We build automated storage and production lines for mid-sized factories and sell the vehicles as part of the line. We need a driverless pallet stacker that fetches, carries and stacks pallets without an operator.

1. Load: 1,000 kg, centred 600 mm from the fork heel, set down at any height up to 2,300 mm. A full lift takes 30 s at most.
2. Pallets: open-bottomed, 1,200 mm deep and 1,000 mm wide. The two entries are 100 mm high and run from 100 to 380 mm either side of the pallet's centre line.
3. Size over everything with the forks down: 2,600 mm long, 950 mm wide, 2,300 mm high. Our customers' goods lifts limit the empty truck to 1,100 kg.
4. Speed: 1.2 m/s in closed lanes, 0.6 m/s among people. It must stop for people and for low obstacles. ISO 3691-4 applies.
5. It finds its way with nothing laid in the floor, between goods stacked 1.8 m high, and takes orders over the hall's wireless network.
6. Duty: 15 pallets an hour, eight hours on one charge, 250 days a year for ten years. It charges unattended at our 48 V floor contacts.
7. Surroundings: indoors, dry, level concrete, 5 to 40 °C.
8. One fitter must be able to exchange the battery without a hoist, and change wheels with hand tools.
9. Volume: 100 a year. Aim for a factory cost below €28,000.
10. The maker is a steel fabricator with a small machine shop. Welding is by hand, and tooling may cost €20,000 in all.

---

**Legs under the load**

The load sets the layout. A counterbalanced truck would carry it about 750 mm ahead of its front axle, a moment of 750 kg·m. At the 1,100 kg limit, with its centre of mass perhaps 550 mm behind that axle, the truck offers 605 kg·m and tips. The pallets are open below, so I put support legs under the forks instead. Their rollers centre on 702 mm from the heel, beyond the load centre, so the standing load cannot tip the truck.

Each fork is then a channel that drops over its leg. The leg is 131 mm wide and the channel 180 mm. The fork top lies at 88 mm, which leaves 12 mm in a 100 mm entry. Four polyurethane rollers of 85 mm rock in pairs and rise into windows in the forks.

Each fork takes 4.9 kN at 600 mm, or 2.9 kN·m at the heel. A bare channel of 8 mm S355 would see about 144 MPa at 186 mm from the heel. Tapered strips inside the flanges bring that to 65 MPa, and doublers outside them hold the heel itself at 66 MPa. On the mast side of the carriage plate, ribs and a heavy bar lead the moment over the leg into the carriage cheeks.

**Twice the stroke from a low mast**

A single fixed mast would need the forks at 2,300 mm plus some 400 mm of carriage above them: 2.7 m, over the height limit. So an inner mast rises 1,250 mm in an outer one, and two leaf chains over its pulleys give the forks 2,500 mm.

One central ram is the obvious drive. It would bend the top tie with 10.8 kN × 212 mm = 2.3 kN·m, or 195 MPa in its 70 × 31.75 mm middle. Two cylinders outside the uprights, 349 mm from the centre, cut the lever to 137 mm and the stress to 126 MPa. They also free the middle for a post that steadies the sensor head and carries its harness.

With about 105 kg of carriage and 104 kg of inner mast, the cylinders must push 2 × 1,105 × 9.81 + 104 × 9.81 = 22.7 kN. Two 35 mm plungers give 27.1 kN at 14.8 MPa, after 5 % for the seals. Over 1.29 m of free length each buckles at about 90 kN and sees at most 15.5 kN. A 6 l/min pump moves them at 52 mm/s. Each chain carries 5.4 kN and breaks at 58 kN.

The load hangs 716 mm from the chains and the carriage rollers stand 367 mm apart: 9.81 × 716 / 367 = 19.1 kN, or about 10 kN on each roller with the carriage's own weight. That calls for mast channel 12.7 mm thick. Acetal pads in the roller stubs take the side load. An outer upright alone sees 3.75 kN·m / 53,300 mm³ = 70 MPa, and the flat bar that guards each cylinder shares its pull.

**One wheel drives and steers**

A motor lying on the reducer would be 285 mm long with its brake and encoder, and would sweep a half circle of that radius. With the steering bearing's 120 mm on the other side that takes 405 mm, and the bay is only 370 mm long. So the motor stands upright on the steering axis, over a bought 30:1 wheel reducer. Two sprung castors steady that end.

Rolling drag at 2 % of 1,950 kg is 383 N, or 44 N·m at the 230 mm wheel, against 100 N·m rated. The motor's 3,000 rpm gives 1.2 m/s. The 16 N·m brake makes 480 N·m at the wheel, below the reducer's 600 N·m for emergencies.

Turning on the spot with 7 kN on the tyre asks 0.6 × 7,000 × 0.075 / 4 = 79 N·m. The steering has 250 N·m rated, from a 50:1 planetary and a 6:1 gear pair, at 60°/s. A crossed roller bearing of 240 mm carries the steering head.

**Seeing over the goods, feeling below the beam**

A low scanner that reads the walls is blind between stacked pallets. I put a navigation laser at about 2.03 m, where it sees reflectors above 1.8 m of goods.

An obstacle scanner in the nose stops the truck. Low things are left to a sprung polycarbonate band, with cords to four safety switches. At 0.6 m/s the truck needs 0.6² / (2 × 2.1) + 0.6 × 0.05 = 0.12 m to stop, and the band has 0.147 m of stroke. At 1.2 m/s it needs 1.2² / (2 × 2.1) + 1.2 × 0.05 = 0.40 m, so in closed lanes the band touches a low obstacle too late. A depth camera under the head therefore watches the way ahead, and the vehicle computer applies the brake for what it finds. I allow both 0.15 s more, so the truck needs 1.2² / (2 × 2.1) + 1.2 × 0.20 = 0.58 m. The camera's field reaches 0.7 m beyond the band, and there it sees from the floor up to about 1.2 m. Fork first, only feelers guard the way, so a safety relay holds the truck to 0.25 m/s.

**What the cost aim decides**

The mass limit leaves room for lead-acid cells, so I take a 210 kg battery of 48 V and 120 Ah rather than dearer lithium. Hood, lid and skirt are ABS, vacuum-formed over one tool each, since 100 sets a year will not carry injection moulds. Their sides therefore have draft. The flat side panels are cut from sheet and need no mould.

Frame, mast and carriage are mostly cut plate and sawn stock, welded in jigs and then painted. That rules out castings and asks for flat parts with open weld seams. Pins, stubs and pulleys are turned. Motors, reducers, cylinders, power pack, chain, bearings and sensors are bought.

**Cables, assembly and service**

The drive's cables pass through a bush on the steering axis and twist along their length. The forks' sensor cable runs in a groove of one chain pulley, and a spring keeps it taut as the chains stretch. The head's harness goes under the floor and up the post. The hoses pass over the battery.

The pulley lugs are welded on a mandrel before the uprights close its way. The cylinders go in first; then the carriage slides into the inner mast, and that into the outer mast. The drive is built on its own plate and lowered in from above; dowels keep its steering zero. Controls, power pack, head and covers follow.

The battery slides out to the left once the lid, left panel, plug, clamps and gate are off. Roller axles are slip fits held by spring pins.

**Check against the brief**

- Height: met; forks reach 2,588 mm, and a pallet set down at 2,300 mm asks for 2,400. Load: to be tested at the heel bars, which a cable hole weakens; the forks, mast, chains and cylinders hold by calculation. Stability and mast lean with the load raised are to be tested.
- Lift time: met, about 25 s.
- Pallets: met. At the doublers the forks fill 150 to 350 mm from the centre. The feelers stick out more than 40 mm beyond a seated pallet, so stations need that room, which the buyer must confirm.
- Size: met; about 2,310 × 831 × 2,060 mm.
- Mass: met on an estimate of 950 kg; to be weighed.
- Speeds: 1.2 m/s missed once the tyre has worn by 0.4 mm, since a new one gives 1.204 m/s at the motor's 3,000 rpm; a faster motor or a lower ratio is needed. The safety relay holds 0.6 m/s among people only while the key stands at automatic. 1.2 m/s asks for a hand on the key, so a trip through both areas needs a safe zone signal, not in the model yet.
- Stopping and ISO 3691-4: not met for people behind the forks, nor for low things there that the feelers miss, nor for things that hang wholly higher than about 1.2 m; the rest is to be tested. The braking figures need the tyre to grip: 4.2 kN from the 7 kN on it, a friction of 0.6 with nothing to spare. If tests show less, the speeds must fall. An object that lies wholly between the band's top at 211 mm and the scanner's plane, at least 389 mm up, wholly above that plane, or wholly under the band's lower edge at 40 mm, meets neither band nor beam, and is left to the camera. How small a thing that finds, and whether it and the computer answer within their 0.15 s, has to be tested. It is no safety device, so people are left to scanner and band. Fork first, the feelers touch only what stands in front of the fork tips and reaches 56 mm up, and raised forks take them away from the legs; lower things, and low ones between or beside the forks, do not stop the truck, and how to find them is still open. Nothing sees a person behind the forks at a distance. Before release, a safety scanner must be added that guards the full width of truck and load fork first; where it can see past a pallet has to be worked out, and it adds to the cost. The model does not yet have this scanner.
- Finding its way: to be tested on site, as is the wireless link. With the mast down the laser sees over 1.8 m of goods; a raised mast blocks part of its rear view.
- Eight hours: to be tested. 80 % of 5.76 kWh allows a mean of 576 W. Fifteen full lifts an hour at the pump's 60 A take 300 W of it; the buyer must be asked how far each pallet travels.
- Ten years: 300,000 lifts. I estimate about a million for the fork welds, still to be tested. The battery will not last: 2,500 charges, against some 1,500 for lead-acid cells, so replacements must be costed.
- Floor charging: contacts are fitted; docking is to be tested.
- Surroundings: to be tested at 40 °C.
- Service: not met for the battery, the rest to be tested. The battery's way out is free, but dragging its 210 kg over the bare floor plate takes about 0.3 × 2,060 = 620 N, too much for one fitter. It needs rollers, which the model lacks, and a trolley at its own height. Wheels are held by screws and pins, but the truck must be jacked up to get them out.
- Cost and tooling: not costed; both must be before release. Lead-acid cells, formed covers and cut plate serve them.

The steering has no brake of its own, so with the power off only its gearing and the tyre's friction resist turning. Whether they hold the wheel through an emergency stop is to be tested; if not, the steering motor needs a brake.

design.py (build123d, millimetres) builds the pieces and their assembly, and ends with product, the parts list, where each made piece names the folder of its shop programs. Its other words: bodies: what moves as one, the first standing still; joins: how the copies of a body hold; joints: a tree, each at 0 in the pose drawn; stops: copies that meet at the end of a range; couples: gears, screws, belts and cables; rolls: how it runs on the floor; springs: their two ends; cables: drawn only; order: each copy with the way it comes from, and how far; show: about six seconds of the product at work; along: threaded on before the wire is fixed; carries: the load of its use; yearly: how many are made in a year; spec: the ratings, loads, sizes and flows of such a product; drives: what moves each axis; tools: tool points with their payload; unit: two parts of one bought reducer or screw. Part 1 of 6:

FILE: design.py
"""Laser-guided pallet stacker. x points to the bumper, y to the left, z up; the origin is on the floor under the fork heel."""

import functools
import math
from bisect import bisect
from itertools import accumulate, combinations

from build123d import *


# Stock sheet and plate
T2, T3, T5, T6, T8, T10, T13, T16, T19, T32 = 2.28, 3.04, 4.76, 6.35, 7.94, 9.53, 12.7, 15.88, 19.05, 31.75
PITCH = {3: 0.5, 4: 0.7, 5: 0.8, 6: 1, 8: 1.25, 10: 1.5, 12: 1.75, 16: 2, 18: 1, 20: 2.5}  # ISO metric coarse; M18 is the fine thread of sensors
CLEAR = {3: 3.4, 4: 4.5, 5: 5.5, 6: 6.6, 8: 9, 10: 11, 12: 13.5, 16: 17.5}  # ISO 273 medium
CAP_HEAD = {3: (5.5, 2.5), 4: (7, 3), 5: (8.5, 4), 6: (10, 5), 8: (13, 6), 10: (16, 8), 12: (18, 10)}  # ISO 4762: head, key
BUTTON_HEAD = {4: (7.6, 2.2, 2.5), 5: (9.5, 2.75, 3), 6: (10.5, 3.3, 4), 10: (17.5, 5.5, 6)}  # ISO 7380: head, height, key
CLINCH = {4: (5.4, 7.9), 5: (6.4, 8.7)}  # clinch nuts: hole, body
BUTTON_HOLE, BUTTON_DEPTH = 22.5, 44  # IEC 60947-5-1
SIDES = (-1, 1)  # right, left
CABLE_HOLE = 12
PRESS, SLIP = 0.03, 0.1  # by which a hole for a pressed pin is reamed under size, and one that slips over a pin over size

# Axes
STROKE = 1250  # of the cylinders; the chains double it at the forks
STEER_X, STEER_RANGE = 615, 90
WHEEL_D, WHEEL_W, WHEEL_RATIO, BEVEL_RATIO = 230, 75, 30, 7.5
AXLE_Z = WHEEL_D / 2

# Forks: 680 over the outside, for pallets with openings 100 high
FORK_Y, FORK_W, FORK_TOP, FORK_H, FORK_BEND = 250, 180, 88, 60, 12
FORK_L, TIP_L, TIP_W = 960, 105, 100
FORK_WINDOW, FORK_SLOT, FORK_SLOT_X = (156, 85), (28, 85), -580
DOUBLER_L, DOUBLER_H, DOUBLER_R, DOUBLER_T = 186, 58, 30, T10
STIFFENER_T, STIFFENER_H, STIFFENER_FULL, STIFFENER_L, STIFFENER_TIP = T13, 30, 280, 560, 8  # inside each flange, tapered to where little moment is left
STIFFENER_Y = FORK_W / 2 - T8 - STIFFENER_T
NOSE_L, NOSE_W, NOSE_H, NOSE_LIP, FEELER_L = 101, 92, 56, 14, 85
NOSE_X = -FORK_L - TIP_L
NOSE_SCREWS = [(22, 48), (40, 66)]  # beyond the tip wall, above the floor
CONDUIT_D, CONDUIT_WALL, CONDUIT_X, CONDUIT_Z = 9.525, 1.2, (20 - FORK_L, -10), 68  # for the cable of the tip switch
CONDUIT_Y = FORK_Y - FORK_W / 2 + T8 + CONDUIT_D / 2
FEELER_Z, TIP_ANGLE, TIP_BEND, NOSE_BRACKET = 56, 69, T6 + 2, (36, 76, 44)

# Support legs and tandem load rollers
LEG_Z, LEG_H, LEG_GAP, LEG_BACK, LEG_FRONT, LEG_BOX, LEG_INSET = 25, 53, 93, -745, 420, -595, 4
ROLLER_D, ROLLER_W, ROLLER_X, ROLLER_PITCH = 85, 70, -702, 104
ROLLER_Z = ROLLER_D / 2
ROLLER_BEARING = (20, 47, 14)  # 6204
THRUST_SHIM, AXLE_PIN = (20, 28, 1), (4, 40)  # DIN 988; ISO 8752
ROLLER_SPACER = (25.4, 2.5, ROLLER_W - 2 * ROLLER_BEARING[2] - 0.2)  # the tube between the inner rings: diameter, wall, length
LINK_H, LINK_GAP, BOGIE_PIN, BOGIE_ROCK = 44, ROLLER_W + 2 * THRUST_SHIM[2] + 0.4, 16, 4
BOGIE_BUSH = (BOGIE_PIN, 18, 10)  # ISO 3547
BOGIE_GRIP = LEG_GAP + 2 * T19 + 0.4
CLIP_D, CLIP_T = 12, 1.3  # DIN 6799

# Mast: on each side two channels; the inner one stands inboard, and its rollers run in the outer one
MAST_X, CHANNEL_WALL = 127, 12.7
OUTER_DEPTH, OUTER_FLANGE, OUTER_Y, OUTER_TOP = 114.3, 34.925, 322, 1860
INNER_DEPTH, INNER_FLANGE, INNER_Y, INNER_Z, INNER_TOP = 95.25, 38.1, 282.5, 100, 1890
MAST_FRONT = MAST_X + OUTER_DEPTH / 2
GUARD_T, GUARD_W = 9.525, 50.8
GUARD_Y, GUARD_Z = OUTER_Y + GUARD_W / 2, 680  # its foot laps the bulkhead
MAST_ROLLERS, CARRIAGE_ROLLERS = (160, 540), (130, 497)  # heights
ROLLER_PLAY, SIDE_PLAY, TRACK_GAP = 0.5, 0.5, OUTER_Y - CHANNEL_WALL - INNER_Y
STUB_D, STUB_L, STUB_COLLAR, STUB_COLLAR_H, STUB_PILOT, STUB_PILOT_L, GUIDE_W, GUIDE_EDGE = 35, 17, 45, 3, 10, 5, 22, 1.5
STUB_TOP = STUB_COLLAR_H + STUB_L
THRUST_D, THRUST_SPIGOT, THRUST_H = 34, 7, TRACK_GAP - SIDE_PLAY - STUB_TOP - THRUST_SHIM[2]  # the pad in each stub's end; its shim sets the side play
TIE_Z, TIE_H = 1625, 135
TIE_FRONT = MAST_FRONT + T13
PAD_T, PAD_W, PAD_Y, PAD_SCREWS, GUSSET_Y, GUSSET_Z = 7.938, 38.1, 297, (1795, 1830), (250, 335), 1750
PAD_Z = (PAD_SCREWS[0] - 22, PAD_SCREWS[1] + 14)
GUSSET_X = MAST_X - OUTER_DEPTH / 2 - PAD_T - 1
TOP_TIE = [(170, 45), (215, 70), (215, 150), (205, 265), (150, 374), (100, 374), (GUSSET_X, 340), (GUSSET_X, 240), (100, 200)]  # the left half, in plan; a sling hangs plumb in its notch
NOTCH_R = 25  # of that notch's corners, where the tie bends most
POST_W, POST_DEPTH, POST_WALL, POST_SPACER = 50.8, 63.5, 6.35, 25.4
POST_X = MAST_FRONT - POST_SPACER - POST_DEPTH / 2
POST_SCREWS, SPACER_Z, HARNESS_Z, HARNESS_HOLE = (1640, 1664), (1585, 1680), 1702, 24
REFERENCE_Z, REFERENCE_WAY = 832, (10, 765)  # a plain switch on the post sees the carriage's rib go by, and so checks the height encoder; where its cable enters
CYLINDER_X, CYLINDER_Y, CYLINDER_D, CYLINDER_TOP, ROD_D = 122, 349, 50, 1847, 35
GLAND_L, COLLAR_Z, PORT_Z, PORT_BOSS = 47, 1810, 728, (24, 10)
PORT_X = CYLINDER_X + CYLINDER_D / 2 + PORT_BOSS[1]
PORT_D, PORT_PITCH, PORT_L, PORT_HEX = 16.7, 1.337, 12, (22, 14)  # G3/8, ISO 228
PORT_ADAPTER_L, FITTING_L, HOSE_D, HOSE_R = 79, 44, 13, 50  # the adapters bring the joints through the bulkhead, to where a spanner swings

# Chains: leaf chain BL534 (ISO 4347 LH1034), laced 3 x 4; its plates are 2.44 thick and have holes of 5.98
LINK_T, LINK_WAIST, LINK_HOLE, CHAIN_PIN = 2.44, 10, 5.98, (5.94, 35)
LACING = [[k * LINK_T for k in range(1 - plates, plates, 2)] for plates in (3, 4)]  # the middles of a narrow and of a wide link's plates
CHAIN_Y, CHAIN_PITCH, CHAIN_W, CHAIN_H = 212, 15.875, 20, 14
CHAIN_PITCHES, CHAIN_LINKS = 107, 5  # an odd number, since a narrow link enters the comb at each end; the links that are drawn there
PULLEY_Z, PULLEY_PITCH_D, PULLEY_D, PULLEY_W = 1832, 96, 100, 38
PULLEY_FLANGE_D = 112  # on both sides of the groove; it passes the top tie too closely for the cable to climb out
PULLEY_TREAD, PULLEY_GROOVE, PULLEY_GROOVE_D = (11.5, 33.5), (3, 9), 90  # the groove leads the forks' sensor cable
PULLEY_Y = CHAIN_Y - sum(PULLEY_TREAD) / 2
PULLEY_BEARING = (25, 62, 17)  # 6305
SENSOR_Y, SENSOR_R = -PULLEY_Y - sum(PULLEY_GROOVE) / 2, PULLEY_GROOVE_D / 2 + 2.5  # of that cable
P_CLIP_OUT, P_CLIP_SCREW, P_CLIP_T, P_CLIP_Z = 4.8, 11.5, 1.6, 1748  # the clip at its fixed end
SPRING_X, SPRING_D, SPRING_WIRE, SPRING_COILS, SPRING_FREE, SPRING_L, CABLE_COLLAR = 87, 24, 1.6, 12, 110, 75, (5, 25, 10)  # keep it taut with 17 N, and give 45
SHIM, SHIM_D, END_PLAY, PIN_HEAD, PIN_HEAD_H, PIN_SCREW_R = 2, 35, 0.5, 54, 5, 20
PIN_RELIEF = 0.2  # off the pin's end in the outer lug, for what the weld draws that out of line
LUG_GAP = SHIM + END_PLAY
LUG_Y = (PULLEY_Y - LUG_GAP - T13, PULLEY_Y + PULLEY_W + LUG_GAP)
CHEEK_Y = INNER_Y - CHANNEL_WALL - TRACK_GAP  # the carriage's outer faces
ANCHOR_OUT = CHEEK_Y - T16 - CHAIN_Y
FIXED_X = TIE_FRONT + ANCHOR_OUT
PULLEY_X, MOVING_X = FIXED_X - PULLEY_PITCH_D / 2, FIXED_X - PULLEY_PITCH_D
BLOCK, BLOCK_Z = 38.1, 260  # square bar of the anchor blocks; its height on the carriage
ANCHOR_THREAD, ANCHOR_L, ANCHOR_HEAD, ANCHOR_HEAD_L, NUT_H = 16, 150, 28, 32, 14.8  # each stud can be drawn in 34 and let out 19: a chain's two take up 4 % of wear
ANCHOR_SLOT, ANCHOR_SLOT_L, ANCHOR_PIN, ANCHOR_TIP = 2.6, 17, 6, 8  # the comb of an ISO 4347 outer clevis: a slot for each plate, so that the pin shears in six planes
ANCHOR_EYE = ANCHOR_L + ANCHOR_HEAD_L - ANCHOR_TIP
ANCHOR_EYE_Z = PULLEY_Z - (TIE_Z + BLOCK_Z + CHAIN_PITCHES * CHAIN_PITCH - math.pi * PULLEY_PITCH_D / 2) / 2  # over each block's underside, with new chains
ANCHOR_BELOW = ANCHOR_EYE - ANCHOR_EYE_Z
PIN_COTTER, PIN_COTTER_AT, STUD_PIN, STUD_PIN_AT = (1.6, 12), 31, (4, 26), 7  # a split pin through the chain's pin, and a spring pin under the nuts
EYE_BLOCK_Z = (1722, 1782)
EYE_BOLT_D, EYE_BOLT_L, EYE_BOLT_COLLAR, EYE_BOLT_E, EYE_BOLT_OUTER, EYE_BOLT_INNER, EYE_BOLT_H = 20, 30, 40, 14, 72, 40, 71  # DIN 580

# Carriage
CHEEK_TOP, CHEEK_FRONT = 522, MAST_X + 30
OVERRUN = 8  # under the upper stop at full stroke, so that the cylinders end the lift however the chains are set
HEEL_SCREW = (T19 / 2, 45)  # x and z of the screw in each side of its foot
CARRIAGE = dict(bottom=22, foot=356, shoulder=131, waist=480, neck=200, top=545, window=220, haunch=30)
HEEL_BAR, HEEL_BAR_L, CONDUIT_WAY_X = (44.45, 50.8), 202, T19 + 12  # bridges the support leg behind each fork, and backs the fork's top
HEEL_RIB_T, HEEL_RIB_Y = T19, FORK_W / 2 - T8 - 1  # behind flange and doubler, and clear of the conduit's cable
HEEL_X, HEEL_Z = T19 + HEEL_BAR[0], CARRIAGE["shoulder"] - HEEL_BAR[1]
HOOP_D, HOOP_WALL, HOOP_X, HOOP_Y, HOOP_Z, HOOP_R = 31.75, 3, 12, 338, 512, 80
RIB_Z, RIB_DEPTH, WIRE_AT, LOAD_SENSOR_Z, DISTRIBUTOR = 440, 55, (60, 95), 115, ((-164, 310), (44, 70, 24))

# Chassis
WALL_Y, FLOOR_BACK, FLOOR_TONGUE = 375, 67, (34, 144)
FLOOR_Z = LEG_Z + LEG_H
FLOOR_TOP = FLOOR_Z + T13
BULKHEAD_TOP, PARTITION_X, HOOD_BRACKET_Z, SILL_Z = 750, 444, 815, 195
PARTITION_TOP, PARTITION_SHOULDER = 869, (355, 853)  # it follows the lid, and parts the battery from the switchgear
LID_SILL = (221, 770)  # x and z of its upright; the battery's air leaves between that and the lid's rim
FAN_AT, FAN, FAN_T, FAN_BORE, FAN_HUB, FAN_HOLES, FAN_WAY = (-110, 812), 80, 25, 76, 35, (71.5, 71.5), (-180, 790)
BAY_X = PARTITION_X + T8  # where the drive bay begins
DECK_Z, DECK_FRONT, DECK_Y, WEB_Y = 325, 770, 290, 205
CASTOR_AT, CASTOR_D, CASTOR_H, CASTOR_TRAIL, CASTOR_HOLES = (560, 285), 100, 140, 35, (105, 80)
NOSE_BAR_X, NOSE_BAR_Z, NOSE_BAR_FLAT, NOSE_BAR_ANGLE, NOSE_BAR_BEND = 822, (105, 190), 380, 40, 10
CONTACT_X, CONTACT_HOLES = 320, (130, 90)
BATTERY_X, BATTERY_Y, BATTERY_TOP = (199, 439), 332, 680
GUIDE_Y, GUIDE_Z, GUIDE_H = BATTERY_Y + 3, (110, 540), 50
CLAMP_X, CLAMP_W, CLAMP_LEG = 319, 70, 48
CLAMP_SCREWS, CLAMP_SCREW_Z = (-18, 18), 712
DOOR_TOP, TENON, TENON_PLAY = 700, 30, 0.3  # the battery slides out through the left wall, once its gate is drawn
DOOR_R, HAUNCH_R = DOOR_TOP - BATTERY_TOP, 30  # the strip over that door braces the mast, and so runs out in curves below and above
HOSE_WAYS, WAY_D = [(s * CYLINDER_Y, PORT_Z) for s in SIDES], 32  # the hoses pass over the battery
POWER_WAY, CONNECTOR, CONNECTOR_SCREWS = (96, 788), (48, 26), [(-32, 0), (32, 0)]  # the battery's socket in the partition
CONNECTOR_BACK, CONNECTOR_MOUTH, PLUG_L = 28, -34, 44  # from the partition's face in the drive bay
HANGER_X, HANGER_AT = (250, 400), (-110, 52)  # carry the cables under the floor

# Drive and steering
SLEW_D, SLEW_OD, SLEW_B, SLEW_PITCH, SLEW_ROLLER, SLEW_INNER_PCD, SLEW_OUTER_PCD = 115, 240, 28, 178, 11.2, 139, 217
SLEW_SEAT, SLEW_LAND, SLEW_SINK = 3, 166, 8.6
SLEW_Z = DECK_Z + SLEW_SEAT - SLEW_B
MODULE, GEAR_TEETH, PINION_TEETH, BACKLASH = 2.5, 108, 18, 0.15
GEAR_W, GEAR_LAND, GEAR_BORE, PILOT_L = 25, 3, 80, 5
GEAR_Z = SLEW_Z - GEAR_LAND - GEAR_W
PINION_Y = -MODULE * (GEAR_TEETH + PINION_TEETH) / 2
PINION_W, PINION_BORE, KEY, KEYWAY = 28, 19, 6, 2.8  # DIN 6885 key
PINION_Z = GEAR_Z - 1
REDUCER_SCREWS = [(x * 91, y * 52) for x in SIDES for y in SIDES]
REDUCER_FLANGE, COUNTER_Y, WHEEL_PCD, HUB_Y = 14, 72, 80, 8
TAPER_BEARING, TAPER_Y = (35, 72, 18), (34, 106)  # 30207
DRIVE_PLATE, DRIVE_CORNER = (-150, 150, -215, 185), 20  # about the steering axis
DRIVE_SCREWS = [(x, y) for x in (-128, 128) for y in (-193, 163)] + [(0, 165), (-128, -100)]
DRIVE_DOWEL, DRIVE_DOWELS = (8, 24), [(-128, 100), (128, -100)]  # they keep the steering's zero when the drive is put back
DRIVE_TOP = DECK_Z + T19
ADAPTER_H, MOTOR_PILOT, MOTOR_PCD, MOTOR_FLANGE, MOTOR_D, MOTOR_L, SHAFT_D = 40, 110, 145, 12, 124, 196, 20
MOTOR_Z, MOTOR_THREAD = SLEW_Z + SLEW_B + ADAPTER_H, 16
BRAKE_Z, BRAKE_D, BRAKE_L, BRAKE_PCD = MOTOR_Z + MOTOR_L, 128, 57.4, 112
ENCODER_D, ENCODER_L, ENCODER_PCD = 58, 32, 72
STEER_MOTOR_PILOT, STEER_MOTOR_PCD, STEER_MOTOR_FLANGE, PLANETARY_L, PLANETARY_RATIO = 68, 100, 10, 95, 50
SERVO_PILOT, SERVO_PCD, SERVO_SHAFT, SERVO_L = 50, 70, 14, 145
STOP_PIN, STOP_PIN_DEPTH, STOP_PIN_Z = (16, 70), 36, DRIVE_TOP + 9.5
STOP_POST, STOP_POST_R, STOP_POST_ANGLE = (16, 32), 111, 101  # the pin meets them 3 degrees past the steering's range
ARM_Z, ARM_W, ARM_SCREWS = 765, 50, [(-14, 797), (14, 797)]  # the arm that leads the drive's cables onto the steering axis
SLEW_GRIP = 19  # what every M8 screw of the slewing bearing clamps

# Two safety switches tell the stop circuit that the wheel points ahead and that the forks are low; each says so only while it sees steel
VANE_R, VANE_AT, VANE_SPAN, VANE_FOOT, VANE_THREAD, VANE_SCREWS = 105, 60, 10, (-26, 66, 83), 13, [(s * 16, 74) for s in SIDES]  # the lobe covers so many degrees each way
PROXIMITY_D, PROXIMITY_L, PROXIMITY_THREAD, PROXIMITY_OUT, PROXIMITY_GAP, PROXIMITY_NUT = 12, 65, (5, 50), 25, 2, (17, 4)  # M12 x 1, IEC 60947-5-2
SWITCH_H, SWITCH_FOOT, SWITCH_SCREWS = MOTOR_Z + T10 / 2 - DRIVE_TOP, (46, 30), [(s * 15, -22) for s in SIDES]
FOOT_TIE_X, FOOT_TIE_Z, LOW_LIFT = MAST_X + INNER_DEPTH / 2 - T10, (INNER_Z + 10, INNER_Z + 120), 100  # the tie leaves its switch when the mast has risen so far

# Electrics on the control plate: middle (y, z) and case (wide, high, deep)
CONTROL_PLATE, CONTROL_X = (-305, 186, 365, 761), BAY_X + T6
CONTROL_SCREWS = [(y, z) for y in (-296, 175) for z in (377, 750)]
LANE = (537, 629)  # the wiring lane between the lower and the upper row; it leaves 12 of straight cable behind each plug
UNITS = {"Traction amplifier": ((-212, 457), (150, 160, 66)), "Steering amplifier": ((-88, 477), (90, 120, 44)), "Safety relay": ((6, 495), (90, 84, 52)),
         "Main contactor": ((110, 549), (48, 60, 66)), "Pump contactor": ((160, 549), (48, 60, 66)), "Charge contactor": ((124, 394), (56, 34, 66)),
         "Vehicle computer": ((-224, 689), (126, 120, 50)), "Converter": ((-122, 689), (70, 120, 42)), "Fuse holder": ((110, 664), (84, 70, 66)),
         "Branch fuse holder": ((135, 454), (90, 36, 66))}
TRACTION_AMP, STEERING_AMP, RELAY, MAIN, PUMP, CHARGE, COMPUTER, CONVERTER, FUSES, BRANCHES = UNITS
EAR, EAR_T = 12, 3  # the fixing ears of a case
BOARD_AT, BOARD, BOARD_T, STANDOFF_L = (-9, 694), (150, 110), 1.6, 10
BOARD_HOLES, BOARD_HOLE = [(x, y) for x in (-70, 0, 70) for y in (-32, 45)], 3.2
TERMINALS = {"supply": -54, "computer": -32.5, "safety": -9.5, "main": 12, "pump": 26, "brake": 40, "valve": 54}  # along the board's lower edge
HEADERS = {"computer": (6, 0), "safety": (7, 1), "main": (2, 0), "pump": (3, -1), "brake": (4, 0), "valve": (5, 3)}  # latching, no two alike: poles, and how many more lie blind on the right
HEADER_PITCH, HEADER_Y, HEADER_PEG = 3, -45.6, (3, 2.15, 4.32)  # its peg: diameter, and distance from the last pole, along and across

# Every lead of 10 mm2 or more ends in a crimped lug on an M8 stud
STUD_D, STUD_L, STUD_BOSS, STUD_PITCH = 8, 17, (20, 4), 28
STUDS = {  # on a unit's cover: across, along
    TRACTION_AMP: {"u": (-2 * STUD_PITCH, 55), "v": (-STUD_PITCH, 55), "w": (0, 55), "minus": (0, 22), "plus": (0, -15)},
    MAIN: {"in": (0, 15), "out": (0, -15)}, PUMP: {"in": (0, -15), "out": (0, 15)}, CHARGE: {"in": (14, 0), "out": (-14, 0)}, BRANCHES: {"in": (-25, 0), "pump": (25, 0)},
    FUSES: {name: (k * STUD_PITCH, v) for v, row in ((20, ("battery minus", "battery plus", "pack")), (-20, ("minus", "plus", "charge"))) for k, name in enumerate(row, -1)}}
BUS_W, BUS_PITCH, STUD_HOLE = 20, 80, 8.4
BUS_LINKS = [((FUSES, "plus"), (MAIN, "in")), ((MAIN, "out"), (BRANCHES, "in")), ((PUMP, "in"), (BRANCHES, "pump"))]  # the upper stud, and the lower
LUG_SIZES = {"Large cable lug": (25, 14, 34, 9, 7, 13), "Cable lug": (16, 13, 30, 7.5, 5.5, 11), "Small cable lug": (10, 12.5, 27, 6.8, 4.8, 9)}  # mm2; palm's width; length from the stud; barrel, its bore and length
LUG_T, LUG_NECK, FLANGE_NUT = 2, 10, (13, 8, 17.9, 1.2)  # DIN 6923: across flats, height, flange and its thickness
LUGS = {  # unit, stud, and which way the barrel points
    "Large cable lug": [(FUSES, "battery minus", 90), (FUSES, "battery plus", 90), (FUSES, "minus", -90), (TRACTION_AMP, "minus", 0), (BRANCHES, "in", 180), (TRACTION_AMP, "plus", 0)],
    "Cable lug": [(FUSES, "pack", 90), (PUMP, "out", 90), ("Power pack", "minus", -90), ("Power pack", "plus", -90)],
    "Small cable lug": [(FUSES, "charge", -90), (CHARGE, "in", 90), (CHARGE, "out", 180), *((TRACTION_AMP, phase, 90) for phase in "uvw"), (TRACTION_AMP, "minus", 180)]}

# The other leads end in latching plugs. Signals, 24 V and 48 V have a family each, and within a size every socket has coding grooves of its own
SIGNAL_2, SIGNAL_4, SIGNAL_6, SIGNAL_8, SIGNAL_12 = ((1.5 * poles + 4, 8) for poles in (2, 4, 6, 8, 12))  # the mouth: wide, high
SUPPLY_2, SUPPLY_4, SUPPLY_8 = ((2 * poles + 5, 11) for poles in (2, 4, 8))
HEAVY_2, HEAVY_4 = ((3 * poles + 6, 14) for poles in (2, 4))
RJ45, COAXIAL, M8_PLUG, M12_PLUG = (11.9, 6.9), 6, 8, 12  # IEC 60603-7; the round ones have a key
SOCKET_DEPTH, CODING_GROOVE = 8, 0.8
TOP_END, FOOT_END, LEFT_SIDE, RIGHT_SIDE, COVER = (0, 1, 0), (0, -1, 0), (1, 0, 0), (-1, 0, 0), (0, 0, 1)
SOCKETS = {  # in an end or a side of the case: mouth, how far along it, how far out; in its cover: mouth, across, along
    TRACTION_AMP: {TOP_END: {"can": (SIGNAL_4, -6, 46), "encoder": (SIGNAL_8, 22, 52), "link": (SIGNAL_4, 55, 45)}, LEFT_SIDE: {"safety": (SIGNAL_4, -69, 45), "steering": (HEAVY_2, -69, 26)}},
    STEERING_AMP: {TOP_END: {"can": (SIGNAL_4, -34, 26), "motor": (HEAVY_4, -10, 33), "encoder": (SIGNAL_8, 33, 35)},
                   FOOT_END: {"minus": (HEAVY_2, -18, 26), "safety": (SIGNAL_4, 30, 12), "plus": (HEAVY_2, 12, 30)}},
    RELAY: {TOP_END: {"board": (SIGNAL_8, 18, 16), "stop": (SIGNAL_4, -37, 42), "computer": (SIGNAL_4, -16, 45), "pendant": (SIGNAL_8, 13, 45),
                      "bumper": (SIGNAL_4, -37, 23), "head": (SIGNAL_12, -9, 30), "speed": (SIGNAL_6, 23, 31), "low": (SIGNAL_4, -15, 14)},
            FOOT_END: {"scanner": (SIGNAL_12, 30, 42), "ahead": (SIGNAL_4, 4, 42), "steering": (SIGNAL_4, -30, 12), "traction": (SIGNAL_4, -30, 45)}, LEFT_SIDE: {"contactor": (SIGNAL_2, -3, 14)}},
    MAIN: {TOP_END: {"coil": (SIGNAL_2, 6, 21)}, FOOT_END: {"mirror": (SIGNAL_2, -14, 14)}},
    PUMP: {TOP_END: {"coil": (SIGNAL_2, -17, 22)}},
    CHARGE: {RIGHT_SIDE: {"coil": (SIGNAL_2, 0, 24)}},
    COMPUTER: {FOOT_END: {"charge": (SIGNAL_2, 29, 21), "supply": (SUPPLY_4, 19, 39), "can": (SIGNAL_4, 54, 43), "board": (SIGNAL_6, 5, 22),
                          "safety": (SIGNAL_4, 49, 15), "height": (SIGNAL_4, -22, 41), "head": (SUPPLY_8, -35, 15), "lan": (RJ45, -54, 39)},
               TOP_END: {"fan": (SIGNAL_2, 44, 22), "lamp": (SIGNAL_2, 20, 40)}},
    CONVERTER: {FOOT_END: {"in": (HEAVY_2, 0, 22), "board": (SUPPLY_2, 21, 15), "key": (HEAVY_2, -23, 28), "computer": (SUPPLY_4, 24, 33)}},
    FUSES: {FOOT_END: {"converter": (HEAVY_2, -18, 35)}},
    BRANCHES: {RIGHT_SIDE: {"steering": (HEAVY_2, 0, 14)}},
    "Head module": {COVER: {"terminals": (SUPPLY_4, -40, -60), "right lamp": (SIGNAL_2, -40, -36), "harness": (SUPPLY_8, -40, 0), "left lamp": (SIGNAL_2, -40, 60), "mast": (SIGNAL_4, -13, -60),
                            "modem": (SUPPLY_2, -13, 60), "beacon": (SIGNAL_2, 13, -60), "gauge": (SIGNAL_4, 13, -36), "display": (SIGNAL_4, 40, -48), "sounder": (SIGNAL_2, 40, -20),
                            "laser": (SUPPLY_2, 40, 0), "reference": (SIGNAL_4, -13, -20), "Start button": (SIGNAL_4, 13, 60)}, LEFT_SIDE: {"camera": (SIGNAL_4, -40, 12)}},
    "Head terminals": {COVER: {"harness": (SIGNAL_12, -26, 14), "forks": (SIGNAL_8, -26, -14), "module": (SUPPLY_4, 0, 14), "Halt button": (SIGNAL_4, 0, -14),
                               "Key switch": (SIGNAL_6, 26, 14), "Reset button": (SIGNAL_2, 26, -14)}},
    "Radio modem": {COVER: {"in": (SUPPLY_2, -20, 15), "lan": (RJ45, -20, -15), "laser": (RJ45, 20, 15), "right": (COAXIAL, 20, -15), "left": (COAXIAL, 0, -15)}},
    "Sensor distributor": {TOP_END: {"in": (M12_PLUG, 0, 15)}, FOOT_END: {"right": (M8_PLUG, -14, 14), "left": (M8_PLUG, 0, 14), "load": (M8_PLUG, 14, 14)}}}
PLUGS = {(unit, name): (face, *socket) for unit, faces in SOCKETS.items() for face, sockets in faces.items() for name, socket in sockets.items()}
DROPS = {"low": (4, -293), "height": (5, -299), "charge": (7, -306.5), "return": (7, -315.5), "head": (10, -325.5), "safety": (8, -336.5), "lan": (6, -345.5), "key": (4, -352),
         "bumper": (5, -358.5)}  # cables down the partition: diameter, y
IN_HANGERS = {"height": (4, 9.5), "charge": (-3, 8), "return": (-9, 1.5), "head": (-2, -8), "safety": (7.5, -4), "lan": (9, 4), "key": (1, 2), "low": (-9.7, -6)}  # their places in the bushes under the floor
IN_POST = {"head": (-4.8, 0), "safety": (5.5, 0), "lan": (1.2, 6.7), "key": (1.2, -6.7), "reference": (-3.3, -7.3)}  # and in those of the post
DROP_OUT, CLEAT_SCREWS, CLEAT_Z = 8, (-367, -284), (212, 290)
CLEAT_HOLES = [(y, z) for z in CLEAT_Z for y in CLEAT_SCREWS]
PACK_AT, PACK_OUT, PACK_HOLES, PACK_FOOT = (275, 560), 82, (150, 40), 6
PACK_BLOCK, PACK_PORTS = (185, 110, 70), [(160, -30), (160, 30)]
PACK_TOP, PACK_STUDS = 205, {"minus": (PACK_OUT - 18, -25), "plus": (PACK_OUT + 18, -25)}

# Covers
COVER_WALL, RECESS_R, RECESS_ROOT, WASHER, RUBBER, GLUE = 3.5, 6, 3, 1.6, 1, 0.1
PANEL_Y = WALL_Y + T6
PANEL_BACK, PANEL_TOP, PANEL_SLOPE, PANEL_FRONT, PANEL_EDGE, PANEL_CORNER = 160, 759, 13, 700, 6, 10
SEAM = 1  # parts the side panels from the skirt: the body is too deep to form whole, and the left panel is the battery's door
SKIRT_Z, SKIRT_BACK = (37, 281), PANEL_FRONT + SEAM
PANEL_CURVE = (460, (624, 712), (659, 335), (PANEL_FRONT, SKIRT_Z[1]))  # the top runs straight to the first x, then in three arcs
PANEL_FOOT = ((400, 64), (PANEL_BACK + 4, 80))  # an arc from the bumper's clamp through these
PANEL_SCREWS, PANEL_NOTCHES, PANEL_NOTCH = [(179, 730), (176, 110)], (230, 420, 640), (7, 32)  # in the rear edge
PANEL_HOOKS, HOOK, HOOK_LIP, HOOK_LIFT = [(525, SILL_Z), (400, 735)], (40, 28), (4, 9), 11  # each panel hangs on the side wall's sill and in its window
HOOD_HALF, HOOD_DRAFT, HOOD_PULL, HOOD_RIM, HOOD_FOOT = 379, 1.5, 17.5, (480, 831), (887, 274)
HOOD_ROWS = [  # fan of arches: foot x, z; crown x, z; depth and fullness of the corners; camber; step of the shoulder
    (440, 660, 440, 881, 24, 9, 17, 0), (470, 655, 520, 883, 26, 9, 18, 1), (490, 648, 595, 877, 36, 8, 20, 4), (503, 640, 660, 860, 52, 7, 22, 7),
    (513, 630, 710, 826, 72, 6, 24, 9), (521, 618, 740, 772, 88, 5.5, 24, 10), (528, 602, 756, 700, 96, 5, 24, 10), (545, 540, 772, 570, 100, 5, 24, 10),
    (565, 462, 784, 450, 104, 5, 22, 9), (575, 420, 789, 395, 106, 5, 22, 7), (577, 402, 797, 368, 112, 4.8, 21, 5), (579, 386, 820, 357, 135, 4, 15, 3),
    (581, 365, 858, 351, 185, 3.1, 5, 0), (583, 345, 879, 338, 215, 2.85, 0, 0), (586, 314, 886, 312, 225, 2.8, 0, 0), (590, 260, 887, 260, 226, 2.8, 0, 0),
    (595, 180, 887, 180, 226, 2.8, 0, 0)]
SHOULDER = (0.33, 0.56)  # the share of a corner's depth at which the flat band beside the panel steps in to the crown
NICHE_X, NICHE_W, NICHE_Z, NICHE_ARCH, NICHE_SLOPE = 752, 172, 370, 545, 30
DIMPLE_AT, DIMPLE_AXES, DIMPLE_TURN = (820, -196, 704), (135, 100), 5
OVALS, OVAL_AT, OVAL, OVAL_TILT = (0, 165), (600, 867), (130, 54), 9
OVAL_PITCH, OVAL_WINDOW, OVAL_END = 44, (124, 50), 14  # of the run lamp and the pendant's socket, in the left oval; the window in each oval's floor, and its ends' radius
SEAT_W, SEAT_L, SEAT_GAP, SEAT_SLOPE, SEAT_BEND, SEAT_SCREWS = 64, 134, 1, 38, 8, [(s * 43, -21) for s in SIDES]  # the arm under each window; its screws are measured from the oval
LAND_AT, LAND_D, LAND_TILT = (575, 315, 863), 16, 6
TONGUE_X, TONGUE_W, TONGUE_GAP, TONGUE_FLARE, TONGUE_CORNER = 872, 176, 2, 30, 10
TONGUE_ROWS = [(TONGUE_X + TONGUE_GAP, z, x, z, depth, 4, 0) for x, z, depth in ((897, SKIRT_Z[1] + GLUE, 9), (898, 296, 11), (899, 312, 14), (900, 335, 15), (897, 352, 14), (890, 361, 10), (882, 364, 5))]
SKIRT_ROWS = [(680, 1.06 * z - 9, x, z, x - 695, 2.6, 0) for x, z in ((818, 25), (836, 100), (856, 160), (884, 202), (900, 230), (903, 252), (900, 272), (893, 288))]
CORD_Y, CORD_Z, SKIRT_LAND = (160, 115), 145, (86, 40)  # the switches of the side eyes and of the middle eye, behind the bumper
SKIRT_SCREW, SKIRT_SCREW_TILT = (883, 0, 203), 32
LID_BACK, LID_L, LID_HALF, LID_SIDE, LID_CROWN, LID_LIFT, LID_DRAFT, LID_EDGE = 218, 264, 381, 30, 47, 5, 4, 14
LID_SCREW_Z, LID_GRIP_X, LID_GRIP = 840, 210, (22, 56)

# Bumper band
BAND_X, BAND_Z, BAND_H, BAND_FRONT = 552, 40, 171, 1055
BAND_CLAMP, BAND_SPLAY, BAND_SPLAY_R, BAND_CORNER, BAND_CORNER_R, BAND_FLAT = 103, 17, 100, 72, 240, 4
BAND_SCREWS = [(x, z) for x in (582, 622) for z in (62, 120, 178)]
BAND_EYES, BAND_EYE_Z = (-205, 0, 205), 140
CORD_EYE = 40  # from a switch's shoulder to its cord
BAND_FREE = (-1.7, -6.6, 9.7, -6.6, -1.7)  # degrees by which each bend is formed further than it sits

# Obstacle scanner
SCANNER_X, SCANNER_DEPTH, SCANNER_W, SCANNER_Z, SCANNER_H = 759, 144, 155, 373, 185
SCANNER_WINDOW, SCANNER_BACK = (16, 112), 61
SCANNER_SCREWS = [(798, 430), (798, 530), (778, 530)]
NICHE_SCREWS, NICHE_PEGS, PEG = [(-35, 570), (35, 570)], [(-52, 400), (52, 400)], (6, 20)  # the scanner comes off on its bracket, and keeps its aim
SCANNER_CABLE_Z, SLEEVE_D, SLEEVE_HOLE = 470, 10, 10.1

# Head
HEAD_Z, HEAD_H, HEAD_BACK, HEAD_FRONT, HEAD_HALF, HEAD_SPLAY, HEAD_TILT, HEAD_BEND, HEAD_LIP = 1620, 149, 185, 624, 337, 13.5, 6, 2.5, 18
HEAD_TOP = HEAD_Z + HEAD_H
HEAD_BRACKET_Y, HEAD_SCREWS = 256, [(y * 284, z) for y in SIDES for z in (1655, 1735)]
LID_RIB, LID_RIB_X, LID_TENON_Y, LASER_SHIM = (T6, 25.4, 438), (418, 570), (264, 280), (5, 10, 0.5)  # they stiffen, locate and level the laser's seat
HEAD_OVERHANG, HEAD_LID_SCREWS = 8, (70, 240, 410)  # along each side
LASER_X, LASER_D, LASER_H, LASER_PCD, CAP_D, CAP_H = 472, 150, 80, 134, 52, 52
PEDESTAL_H, PEDESTAL_TOP_D, PEDESTAL_FOOT_D, PEDESTAL_RIM_D, PEDESTAL_HOLE, PEDESTAL_PCD, PEDESTAL_BEND = 158, 186, 234, 278, 112, 262, 5
LAMP_ALONG, LAMP_Z, LAMP = 72, 1696, (54, 96, 16)
BEACON_AT, BEACON_D, BEACON_H = (372, -200), 80, 66
AERIAL_AT, AERIAL_H = (289, 65), 148
SOUNDER_X, SOUNDER_D, SOUNDER_H, SOUNDER_TIP = 427, 83, 53, 28
CAMERA_X, CAMERA_FOOT, CAMERA, CAMERA_DROP, CAMERA_TILT = 566, (24, 64, 16), (34, 96, 28), 28, 45  # it sees from the bumper's top edge to 0.7 m beyond, and there up to 1.2 m
LIMIT_AT, LIMIT_TILT = (226, -283), -35
HEAD_UNITS = {"Head module": ((320, 0), (110, 150, 36)), "Radio modem": ((320, 175), (80, 70, 30)), "Head terminals": ((320, -145), (80, 60, 30))}
SHELF, SHELF_TOP = (265, 375, -195, 230), HEAD_Z + T2 + T6
FASCIA_W, FASCIA_WINDOW = 456, (408, 104)
FASCIA_SCREWS = [(y * 214, v) for y in SIDES for v in (16, 130)]
GAUGE_AT, GAUGE, DISPLAY_AT, DISPLAY = (-158, 73), (94, 94), (-4, 72), (192, 86)
KEYS_AT = {"Key switch": (120, 96), "Start button": (180, 96), "Reset button": (120, 50), "Halt button": (180, 50)}
FIXING_PITCH = 44  # of the two screws that hold a lamp, the beacon or the sounder


# ---------------------------------------------------------------- features that many pieces share

CUT = Mode.SUBTRACT
sin, cos, tan = (lambda a, f=f: f(math.radians(a)) for f in (math.sin, math.cos, math.tan))


def at(origin, z=(0, 0, 1), x=None):
    """A place: its origin, and where the piece's z and x point."""
    return Plane(origin, x_dir=x or ((0, 1, 0) if abs(z[0]) > 0.9 else (1, 0, 0)), z_dir=z).location


def across(x):
    """The place of a plate that is sketched in y and z, with its back at x."""
    return at((x, 0, 0), (1, 0, 0))


def lengthwise(y, thickness, middle=0):
    """The places, right and left of middle, of a plate that is sketched in x and z, with its inner face y away."""
    return [at((0, middle + face, 0), (0, -1, 0)) for face in (-y, y + thickness)]


def circle_of(d, count, first=0):
    return [(d / 2 * cos(first + 360 * k / count), d / 2 * sin(first + 360 * k / count)) for k in range(count)]


def corners(size, middle=(0, 0)):
    return [(middle[0] + u * size[0] / 2, middle[1] + v * size[1] / 2) for u in SIDES for v in SIDES]


def shifted(points, middle):
    return [(middle[0] + u, middle[1] + v) for u, v in points]


def mirrored(half):
    """A whole outline from the half that lies at positive u."""
    return [*half, *((-u, v) for u, v in reversed(half))]


def outline(points, mode=Mode.ADD):
    turn = sum(a[0] * b[1] - a[1] * b[0] for a, b in zip(points, [*points[1:], points[0]]))
    return Polygon(*(points if turn > 0 else points[::-1]), align=None, mode=mode)


def area(u0, u1, v0, v1, radius=0, mode=Mode.ADD):
    with Locations(((u0 + u1) / 2, (v0 + v1) / 2)):
        size = abs(u1 - u0), abs(v1 - v0)
        return RectangleRounded(*size, radius, mode=mode) if radius else Rectangle(*size, mode=mode)


def holes(d, points):
    with Locations(*points):
        Circle(d / 2, mode=CUT)


def block(x0, x1, y0, y1, z0, z1, mode=Mode.ADD):
    with Locations(((x0 + x1) / 2, (y0 + y1) / 2, (z0 + z1) / 2)):
        return Box(abs(x1 - x0), abs(y1 - y0), abs(z1 - z0), mode=mode)


def rod(d, start, end, points=((0, 0),), plane=Plane.XY, mode=Mode.ADD):
    """Round bosses, or bores, square to a plane from start to end."""
    with Locations(*(plane.location * Pos(*p, (start + end) / 2) for p in points)):
        return Cylinder(d / 2, abs(end - start), mode=mode)


def turned(profile, plane=Plane.XY, mode=Mode.ADD):
    """A profile of (radius, height) revolved about a plane's normal."""
    face = Face(Wire.make_polygon([plane.from_local_coords((r, 0, z)) for r, z in profile]))
    return revolve(face, Axis(plane.origin, plane.z_dir), mode=mode)


def tapped(d, depth, place):
    """A blind thread that runs against the z of its place, with the tap drill's hole beyond it."""
    core, floor = (d - PITCH[d]) / 2, -depth - 3 * PITCH[d]
    face = Face(Wire.make_polygon([(r, 0, z) for r, z in ((0, 1), (d / 2, 1), (d / 2, -depth), (core, -depth), (core, floor), (0, floor - 0.6 * core))]))
    add(place * Solid.revolve(face, 360, Axis.Z), mode=CUT)


def blind(d, depth, place):
    """A drilled hole that runs against the z of its place, and ends in the drill's point."""
    face = Face(Wire.make_polygon([(r, 0, z) for r, z in ((0, 1), (d / 2, 1), (d / 2, -depth), (0, -depth - 0.3 * d))]))
    add(place * Solid.revolve(face, 360, Axis.Z), mode=CUT)


def bend(edge, length, thickness, radius, angle):
    """Bends the sheet along the x of the plane edge, upward for a positive angle; gives the plane in which it goes on."""
    rise = thickness + radius if angle > 0 else -radius
    face = Face(Wire.make_polygon([edge.from_local_coords(p) for p in ((0, 0, 0), (length, 0, 0), (length, 0, thickness), (0, 0, thickness))]))
    revolve(face, Axis(edge.from_local_coords((0, 0, rise)), edge.x_dir * math.copysign(1, angle)), abs(angle))
    return Plane(edge.location * Pos(0, 0, rise) * Rot(angle, 0, 0) * Pos(0, 0, -rise))


def flanges(edge, length, thickness, legs):
    """Bends and flats in turn from the plane edge, each leg an (angle, radius, flat); gives the plane of each flat."""
    planes = []
    for angle, radius, flat in legs:
        planes.append(bend(edge, length, thickness, radius, angle))
        with Locations(planes[-1].location):
            Box(length, flat, thickness, align=Align.MIN)
        edge = Plane(planes[-1].location * Pos(0, flat))
    return planes


def edge_at(x, y, heading):
    """An edge of the flat that begins at x, y; the sheet would go on to the left of heading."""
    return Plane((x, y, 0), x_dir=(cos(heading), sin(heading), 0), z_dir=(0, 0, 1))


def involute_gear(teeth):
    """The outline of a spur gear of 20 degrees, with a tooth on +x."""
    pitch = MODULE * teeth / 2
    base, root, tip = pitch * cos(20), pitch - 1.25 * MODULE, pitch + MODULE
    involute = lambda r: math.degrees(math.tan(a := math.acos(min(base / r, 1))) - a)
    half = lambda r: 90 / teeth - math.degrees(BACKLASH / 2 / pitch) + involute(pitch) - involute(r)
    low, edges = max(base, root), []
    for k in range(teeth):
        on = lambda r, a: (r * cos(360 * k / teeth + a), r * sin(360 * k / teeth + a))
        for way in SIDES:
            edges.append(Edge.make_three_point_arc(*(on(r, way * half(r)) for r in (low, (low + tip) / 2, tip))))
            if low > root:
                edges.append(Edge.make_line(on(root, way * half(low)), on(low, way * half(low))))
        edges.append(Edge.make_three_point_arc(on(tip, -half(tip)), on(tip, 0), on(tip, half(tip))))
        edges.append(Edge.make_three_point_arc(on(root, half(low)), on(root, 180 / teeth), on(root, 360 / teeth - half(low))))
    return Face(Wire(edges))


# ---------------------------------------------------------------- covers

def blended(rows, step):
    """Rows at even steps, on curves that pass through the given ones and never overshoot them."""
    gaps = [math.dist(a[2:4], b[2:4]) for a, b in zip(rows, rows[1:])]
    rates = [[(v - u) / h for u, v in zip(a, b)] for a, b, h in zip(rows, rows[1:], gaps)]
    slopes = [rates[0], *([2 * p * q / (p + q) if p * q > 0 else 0 for p, q in zip(a, b)] for a, b in zip(rates, rates[1:])), rates[-1]]
    run, out = [0, *accumulate(gaps)], []
    count = round(run[-1] / step)
    for i in range(count + 1):
        k = min(bisect(run, s := run[-1] * i / count) - 1, len(gaps) - 1)
        t, h = (s - run[k]) / gaps[k], gaps[k]
        out.append([(1 + 2 * t) * (1 - t) ** 2 * a + t * (1 - t) ** 2 * h * p + t * t * (3 - 2 * t) * b + t * t * (t - 1) * h * q for a, b, p, q in zip(rows[k], rows[k + 1], slopes[k], slopes[k + 1])])
    return out


def arch(row, half, count):
    """Points across a cover, from its left foot over the crown to its right foot; half(point) is the half width there."""
    foot, crown, (depth, n, camber, step, *_) = Vector(row[0], 0, row[1]), Vector(row[2], 0, row[3]), (*row[4:], 0)
    down, fine = (foot - crown).normalized(), []
    for k in range(721):
        v, rise = math.copysign(abs(cos(k / 4)) ** (2 / n), cos(k / 4)), sin(k / 4) ** (2 / n) if 0 < k < 720 else 0
        point = crown + down * (depth * (1 - rise) + camber * v * v)
        t = min(1, max(0, (rise - SHOULDER[0]) / (SHOULDER[1] - SHOULDER[0])))
        fine.append(point + Vector(0, v * (half(point) - step * t * t * (3 - 2 * t)), 0))
    run = [0, *accumulate((b - a).length * (1 + 4 * (a.Y / half(a)) ** 8) for a, b in zip(fine, fine[1:]))]
    spots = [(bisect(run, s := run[-1] * k / count) - 1, s) for k in range(1, count)]
    curve = [fine[0], *(fine[i] + (fine[i + 1] - fine[i]) * ((s - run[i]) / (run[i + 1] - run[i])) for i, s in spots), fine[-1]]
    return [foot + Vector(0, half(foot), 0), *curve, foot - Vector(0, half(foot), 0)]


def cowl(rows, half, wall, step=14, count=32):
    """A smooth solid lofted through a fan of arches; with wall, the room inside it."""
    grid, wires = [arch(row, half, count) for row in blended(rows, step)], []
    way = lambda a, p, b: (p - a).normalized() * (b - p).length + (b - p).normalized() * (p - a).length
    for i, line in enumerate(grid):
        square = (line[-1] - line[0]).cross(line[len(line) // 2] - line[0])
        points = []
        for j, point in enumerate(line):
            if j < 2 or j > len(line) - 3:
                inward = Vector(0, -math.copysign(1, point.Y), 0)
            else:
                along = way(grid[i - 1][j], point, grid[i + 1][j]) if 0 < i < len(grid) - 1 else square
                inward = way(*line[j - 1:j + 2]).cross(along).normalized()
                inward *= math.copysign(1, inward.dot((line[0] + line[-1]) / 2 - point))
            points.append(point + inward * wall)
        ends = [(b - a).normalized() * (d - c).length for a, b, c, d in ((*points[:2], *points[1:3]), (*points[-2:], *points[-3:-1]))]
        top = Edge.make_spline(points[1:-1], ends, parameters=list(range(len(points) - 2)), scale=False)
        wires.append(Wire([Edge.make_line(*points[:2]), top, Edge.make_line(*points[-2:]), Edge.make_line(points[-1], points[0])]))
    return Solid.make_loft(wires)


def dish(plane, size, slopes, depth, wall, shape=Ellipse):
    """A formed recess with a flat floor on plane; its walls rise at slopes along and across. With wall, its back."""
    with BuildPart() as recess:
        for height in (0, depth):
            with BuildSketch(plane.offset(height - wall)):
                shape(*(s / 2 + wall * tan(a / 2) + height / tan(a) for s, a in zip(size, slopes)))
        loft()
    return recess.part


def recess_rims(body):
    """The edges at which the large recesses break through a cover's crown."""
    crown = body.faces().filter_by(GeomType.BSPLINE).sort_by(SortBy.AREA)[-1]
    seat = crown.outer_wire().edges().filter_by(lambda e: e.bounding_box().min.X > TONGUE_X - 5 and e.bounding_box().size.Y < TONGUE_W + 30 and e.bounding_box().max.Z > HOOD_FOOT[1] + 30)
    return [*seat, *(edge for rim in crown.inner_wires() if rim.length > 200 for edge in rim.edges())]


def rounded_slot(a, b):
    return SlotOverall(2 * a, 2 * b)


HOOD_PLANE = Plane((HOOD_RIM[0], 0, HOOD_RIM[1]), x_dir=(sin(HOOD_PULL), 0, -cos(HOOD_PULL)), z_dir=(cos(HOOD_PULL), 0, sin(HOOD_PULL)))
OVAL_PLANES = [Plane(at((OVAL_AT[0], y, OVAL_AT[1] - y / 35), (sin(OVAL_TILT), 0, cos(OVAL_TILT)), (cos(OVAL_TILT), 0, -sin(OVAL_TILT)))) for y in OVALS]
BUTTON_SEATS = [plane.offset(-COVER_WALL - SEAT_GAP).location for plane in OVAL_PLANES]
BUTTON_HOLES = [(k * OVAL_PITCH / 2, 0) for k in (0, *SIDES)]  # stop button; run lamp, pendant's socket
HOOD_BUTTONS = [BUTTON_SEATS[k > 0] * Pos(*point) for k, point in enumerate(BUTTON_HOLES)]
BUTTON_ARMS = [across(BAY_X) * Pos(plane.origin.Y, plane.origin.Z) for plane in OVAL_PLANES]
SKIRT_LAND_PLANE = Plane(at(SKIRT_SCREW, (cos(SKIRT_SCREW_TILT), 0, -sin(SKIRT_SCREW_TILT)), (sin(SKIRT_SCREW_TILT), 0, cos(SKIRT_SCREW_TILT))))
CORDS = [(s * y, CORD_Z) for s in SIDES for y in CORD_Y[::-s]]  # from right to left
LAND_PLANES = [Plane(at((LAND_AT[0], s * LAND_AT[1], LAND_AT[2]), (sin(LAND_TILT), 0, cos(LAND_TILT)), (cos(LAND_TILT), 0, -sin(LAND_TILT)))) for s in SIDES]

def hood_recesses(wall):
    """The scanner's niche, the seat of the tongue, the dimple, the two ovals and the lands of the screws."""
    with BuildPart() as niche:
        for depth in (0, 70):
            half = NICHE_W / 2 + wall * tan(45 - NICHE_SLOPE / 2) + depth * tan(NICHE_SLOPE)
            with BuildSketch(Plane.YZ.offset(NICHE_X - wall + depth)):
                with BuildLine():
                    Polyline((-half, NICHE_ARCH), (-half, NICHE_Z - wall), (half, NICHE_Z - wall), (half, NICHE_ARCH))
                    ThreePointArc((half, NICHE_ARCH), (0, NICHE_ARCH + half), (-half, NICHE_ARCH))
                make_face()
        loft()
        fillet(niche.edges().filter_by(lambda e: e.center().X < NICHE_X + 69 - wall and e.center().Z < NICHE_ARCH - 1 or e.center().X < NICHE_X + 1), RECESS_ROOT + wall)
    with BuildPart() as seat:
        with BuildSketch(Plane.XY.offset(HOOD_FOOT[1] - 120)):
            half = TONGUE_W / 2 + TONGUE_GAP + wall * tan(45 - NICHE_SLOPE / 2)
            outline([(TONGUE_X - wall + depth, s * (half + depth * tan(NICHE_SLOPE))) for s, depth in ((-1, 0), (-1, 30), (1, 30), (1, 0))])
        extrude(amount=220)
        fillet(seat.edges().filter_by(Axis.Z).group_by(Axis.X)[0], RECESS_ROOT + wall)
    with BuildPart() as dimple:
        plane = Plane(Location(DIMPLE_AT) * Rot(0, 0, 90 - DIMPLE_TURN))
        with BuildSketch(plane):
            Ellipse(DIMPLE_AXES[0] + wall, DIMPLE_AXES[1] + wall)
            split(bisect_by=Plane.XZ)
        revolve(axis=Axis(plane.origin, plane.x_dir))
    return [niche.part, seat.part, dimple.part, *(dish(p, OVAL, (16, 35), 14, wall) for p in OVAL_PLANES), *(dish(p, (LAND_D, LAND_D), (16, 25), 9, wall) for p in LAND_PLANES)]


@functools.cache
def hood_body(wall=0):
    with BuildPart() as body:
        add(cowl(HOOD_ROWS, lambda p: HOOD_HALF - tan(HOOD_DRAFT) * (p - HOOD_PLANE.origin).dot(HOOD_PLANE.z_dir), wall, count=56))
        add(hood_recesses(wall), mode=CUT)
        fillet(recess_rims(body), RECESS_R - wall)
    return body.part


def oval_window():
    """An oval of four arcs."""
    (a, b), end = (size / 2 for size in OVAL_WINDOW), OVAL_END
    turn = 2 * math.degrees(math.atan2(b - end, a - end))
    u, v = a - end + end * sin(turn), end * cos(turn)
    arcs = [((u, -v), (a, 0), (u, v)), ((u, v), (0, b), (-u, v))]
    return Face(Wire([Edge.make_three_point_arc(*((s * x, s * y) for x, y in arc)) for s in SIDES for arc in arcs]))


def make_hood():
    """Formed over one tool, its rim on z = 0; its sides and foot tuck in behind the side panels and the skirt. It carries no wiring, and lifts off over the buttons."""
    laid = HOOD_PLANE.location.inverse()
    on = lambda plane: Plane(laid * plane.location)
    with BuildPart() as hood:
        add(laid * hood_body())
        split(bisect_by=Plane.XY)
        split(bisect_by=on(Plane((HOOD_FOOT[0], 0, HOOD_FOOT[1]), z_dir=-HOOD_PLANE.x_dir)))
        add(laid * hood_body(COVER_WALL), mode=CUT)
        for plane in OVAL_PLANES:
            extrude(on(plane).location * oval_window(), 2 * COVER_WALL, both=True, mode=CUT)
        for plane in LAND_PLANES:
            rod(CLEAR[6], -8, 2, plane=on(plane), mode=CUT)
        rod(SLEEVE_HOLE, NICHE_X - 8, NICHE_X + 2, NICHE_SCREWS + NICHE_PEGS, on(Plane.YZ), CUT)
        rod(HARNESS_HOLE, NICHE_X - 8, NICHE_X + 2, [(0, SCANNER_CABLE_Z)], on(Plane.YZ), CUT)
    return hood.part


def button_arm(points):
    """Stands on the partition, dips under the lid's rim and shuts a window of the hood from below: x across, y up from the oval, z forward."""
    seat, half, (ear, screw) = Plane(BUTTON_ARMS[0].inverse() * BUTTON_SEATS[0]), SEAT_W / 2, SEAT_SCREWS[1]
    crest = seat.from_local_coords((-SEAT_L / 2, 0, -T5 - SEAT_BEND))  # the middle of the second bend
    slant = (crest.Z - T5 - SEAT_BEND - (2 * SEAT_BEND + T5) * sin(SEAT_SLOPE)) / cos(SEAT_SLOPE)
    knee = crest.Y - slant * sin(SEAT_SLOPE) + (2 * SEAT_BEND + T5) * cos(SEAT_SLOPE)
    with BuildPart() as arm:
        with BuildSketch():
            area(-half, half, knee, screw)
            area(-ear - 9, ear + 9, screw - 9, screw + 9, 5)
            holes(CLEAR[6], SEAT_SCREWS)
        extrude(amount=T5)
        flanges(edge_at(half, knee, 180), SEAT_W, T5, [(90 + SEAT_SLOPE, SEAT_BEND, slant), (-SEAT_SLOPE - OVAL_TILT, SEAT_BEND, SEAT_L)])
        fillet(arm.edges().filter_by(Axis((0, 0, 0), seat.z_dir)).group_by(Axis.Z)[-1], 20)
        rod(BUTTON_HOLE, -T5, 0, points, seat, CUT)
    return arm.part


def make_button_arm():
    return button_arm(BUTTON_HOLES[:1])


def make_lamp_arm():
    return button_arm(BUTTON_HOLES[1:])


def tongue_half(point):
    """It flares into the skirt below, and its upper corners are round."""
    above, under = point.Z - SKIRT_Z[1], TONGUE_ROWS[-1][1] - point.Z
    return TONGUE_W / 2 + TONGUE_FLARE * max(0, 1 - above / TONGUE_FLARE) ** 2 - TONGUE_CORNER * max(0, 1 - under / (1.5 * TONGUE_CORNER)) ** 2


def make_tongue():
    """The silver shield that rises from the skirt to the scanner; a formed skirt can only be trimmed level, so it is bonded on"""
    back, depth = TONGUE_X + TONGUE_GAP, 12
    with BuildPart() as tongue:
        add(cowl(TONGUE_ROWS, tongue_half, 0, 5))
        with BuildSketch(Plane.XY.offset(SKIRT_Z[1])):  # the flares lie in front of the hood
            for side in SIDES:
                outline([(x, side * (TONGUE_W / 2 + y)) for x, y in ((back - 1, 1), (back + depth, 1 + depth * tan(NICHE_SLOPE)), (back + depth, 2 * TONGUE_FLARE), (back - 1, 2 * TONGUE_FLARE))])
        extrude(amount=TONGUE_FLARE, mode=CUT)
    return tongue.part
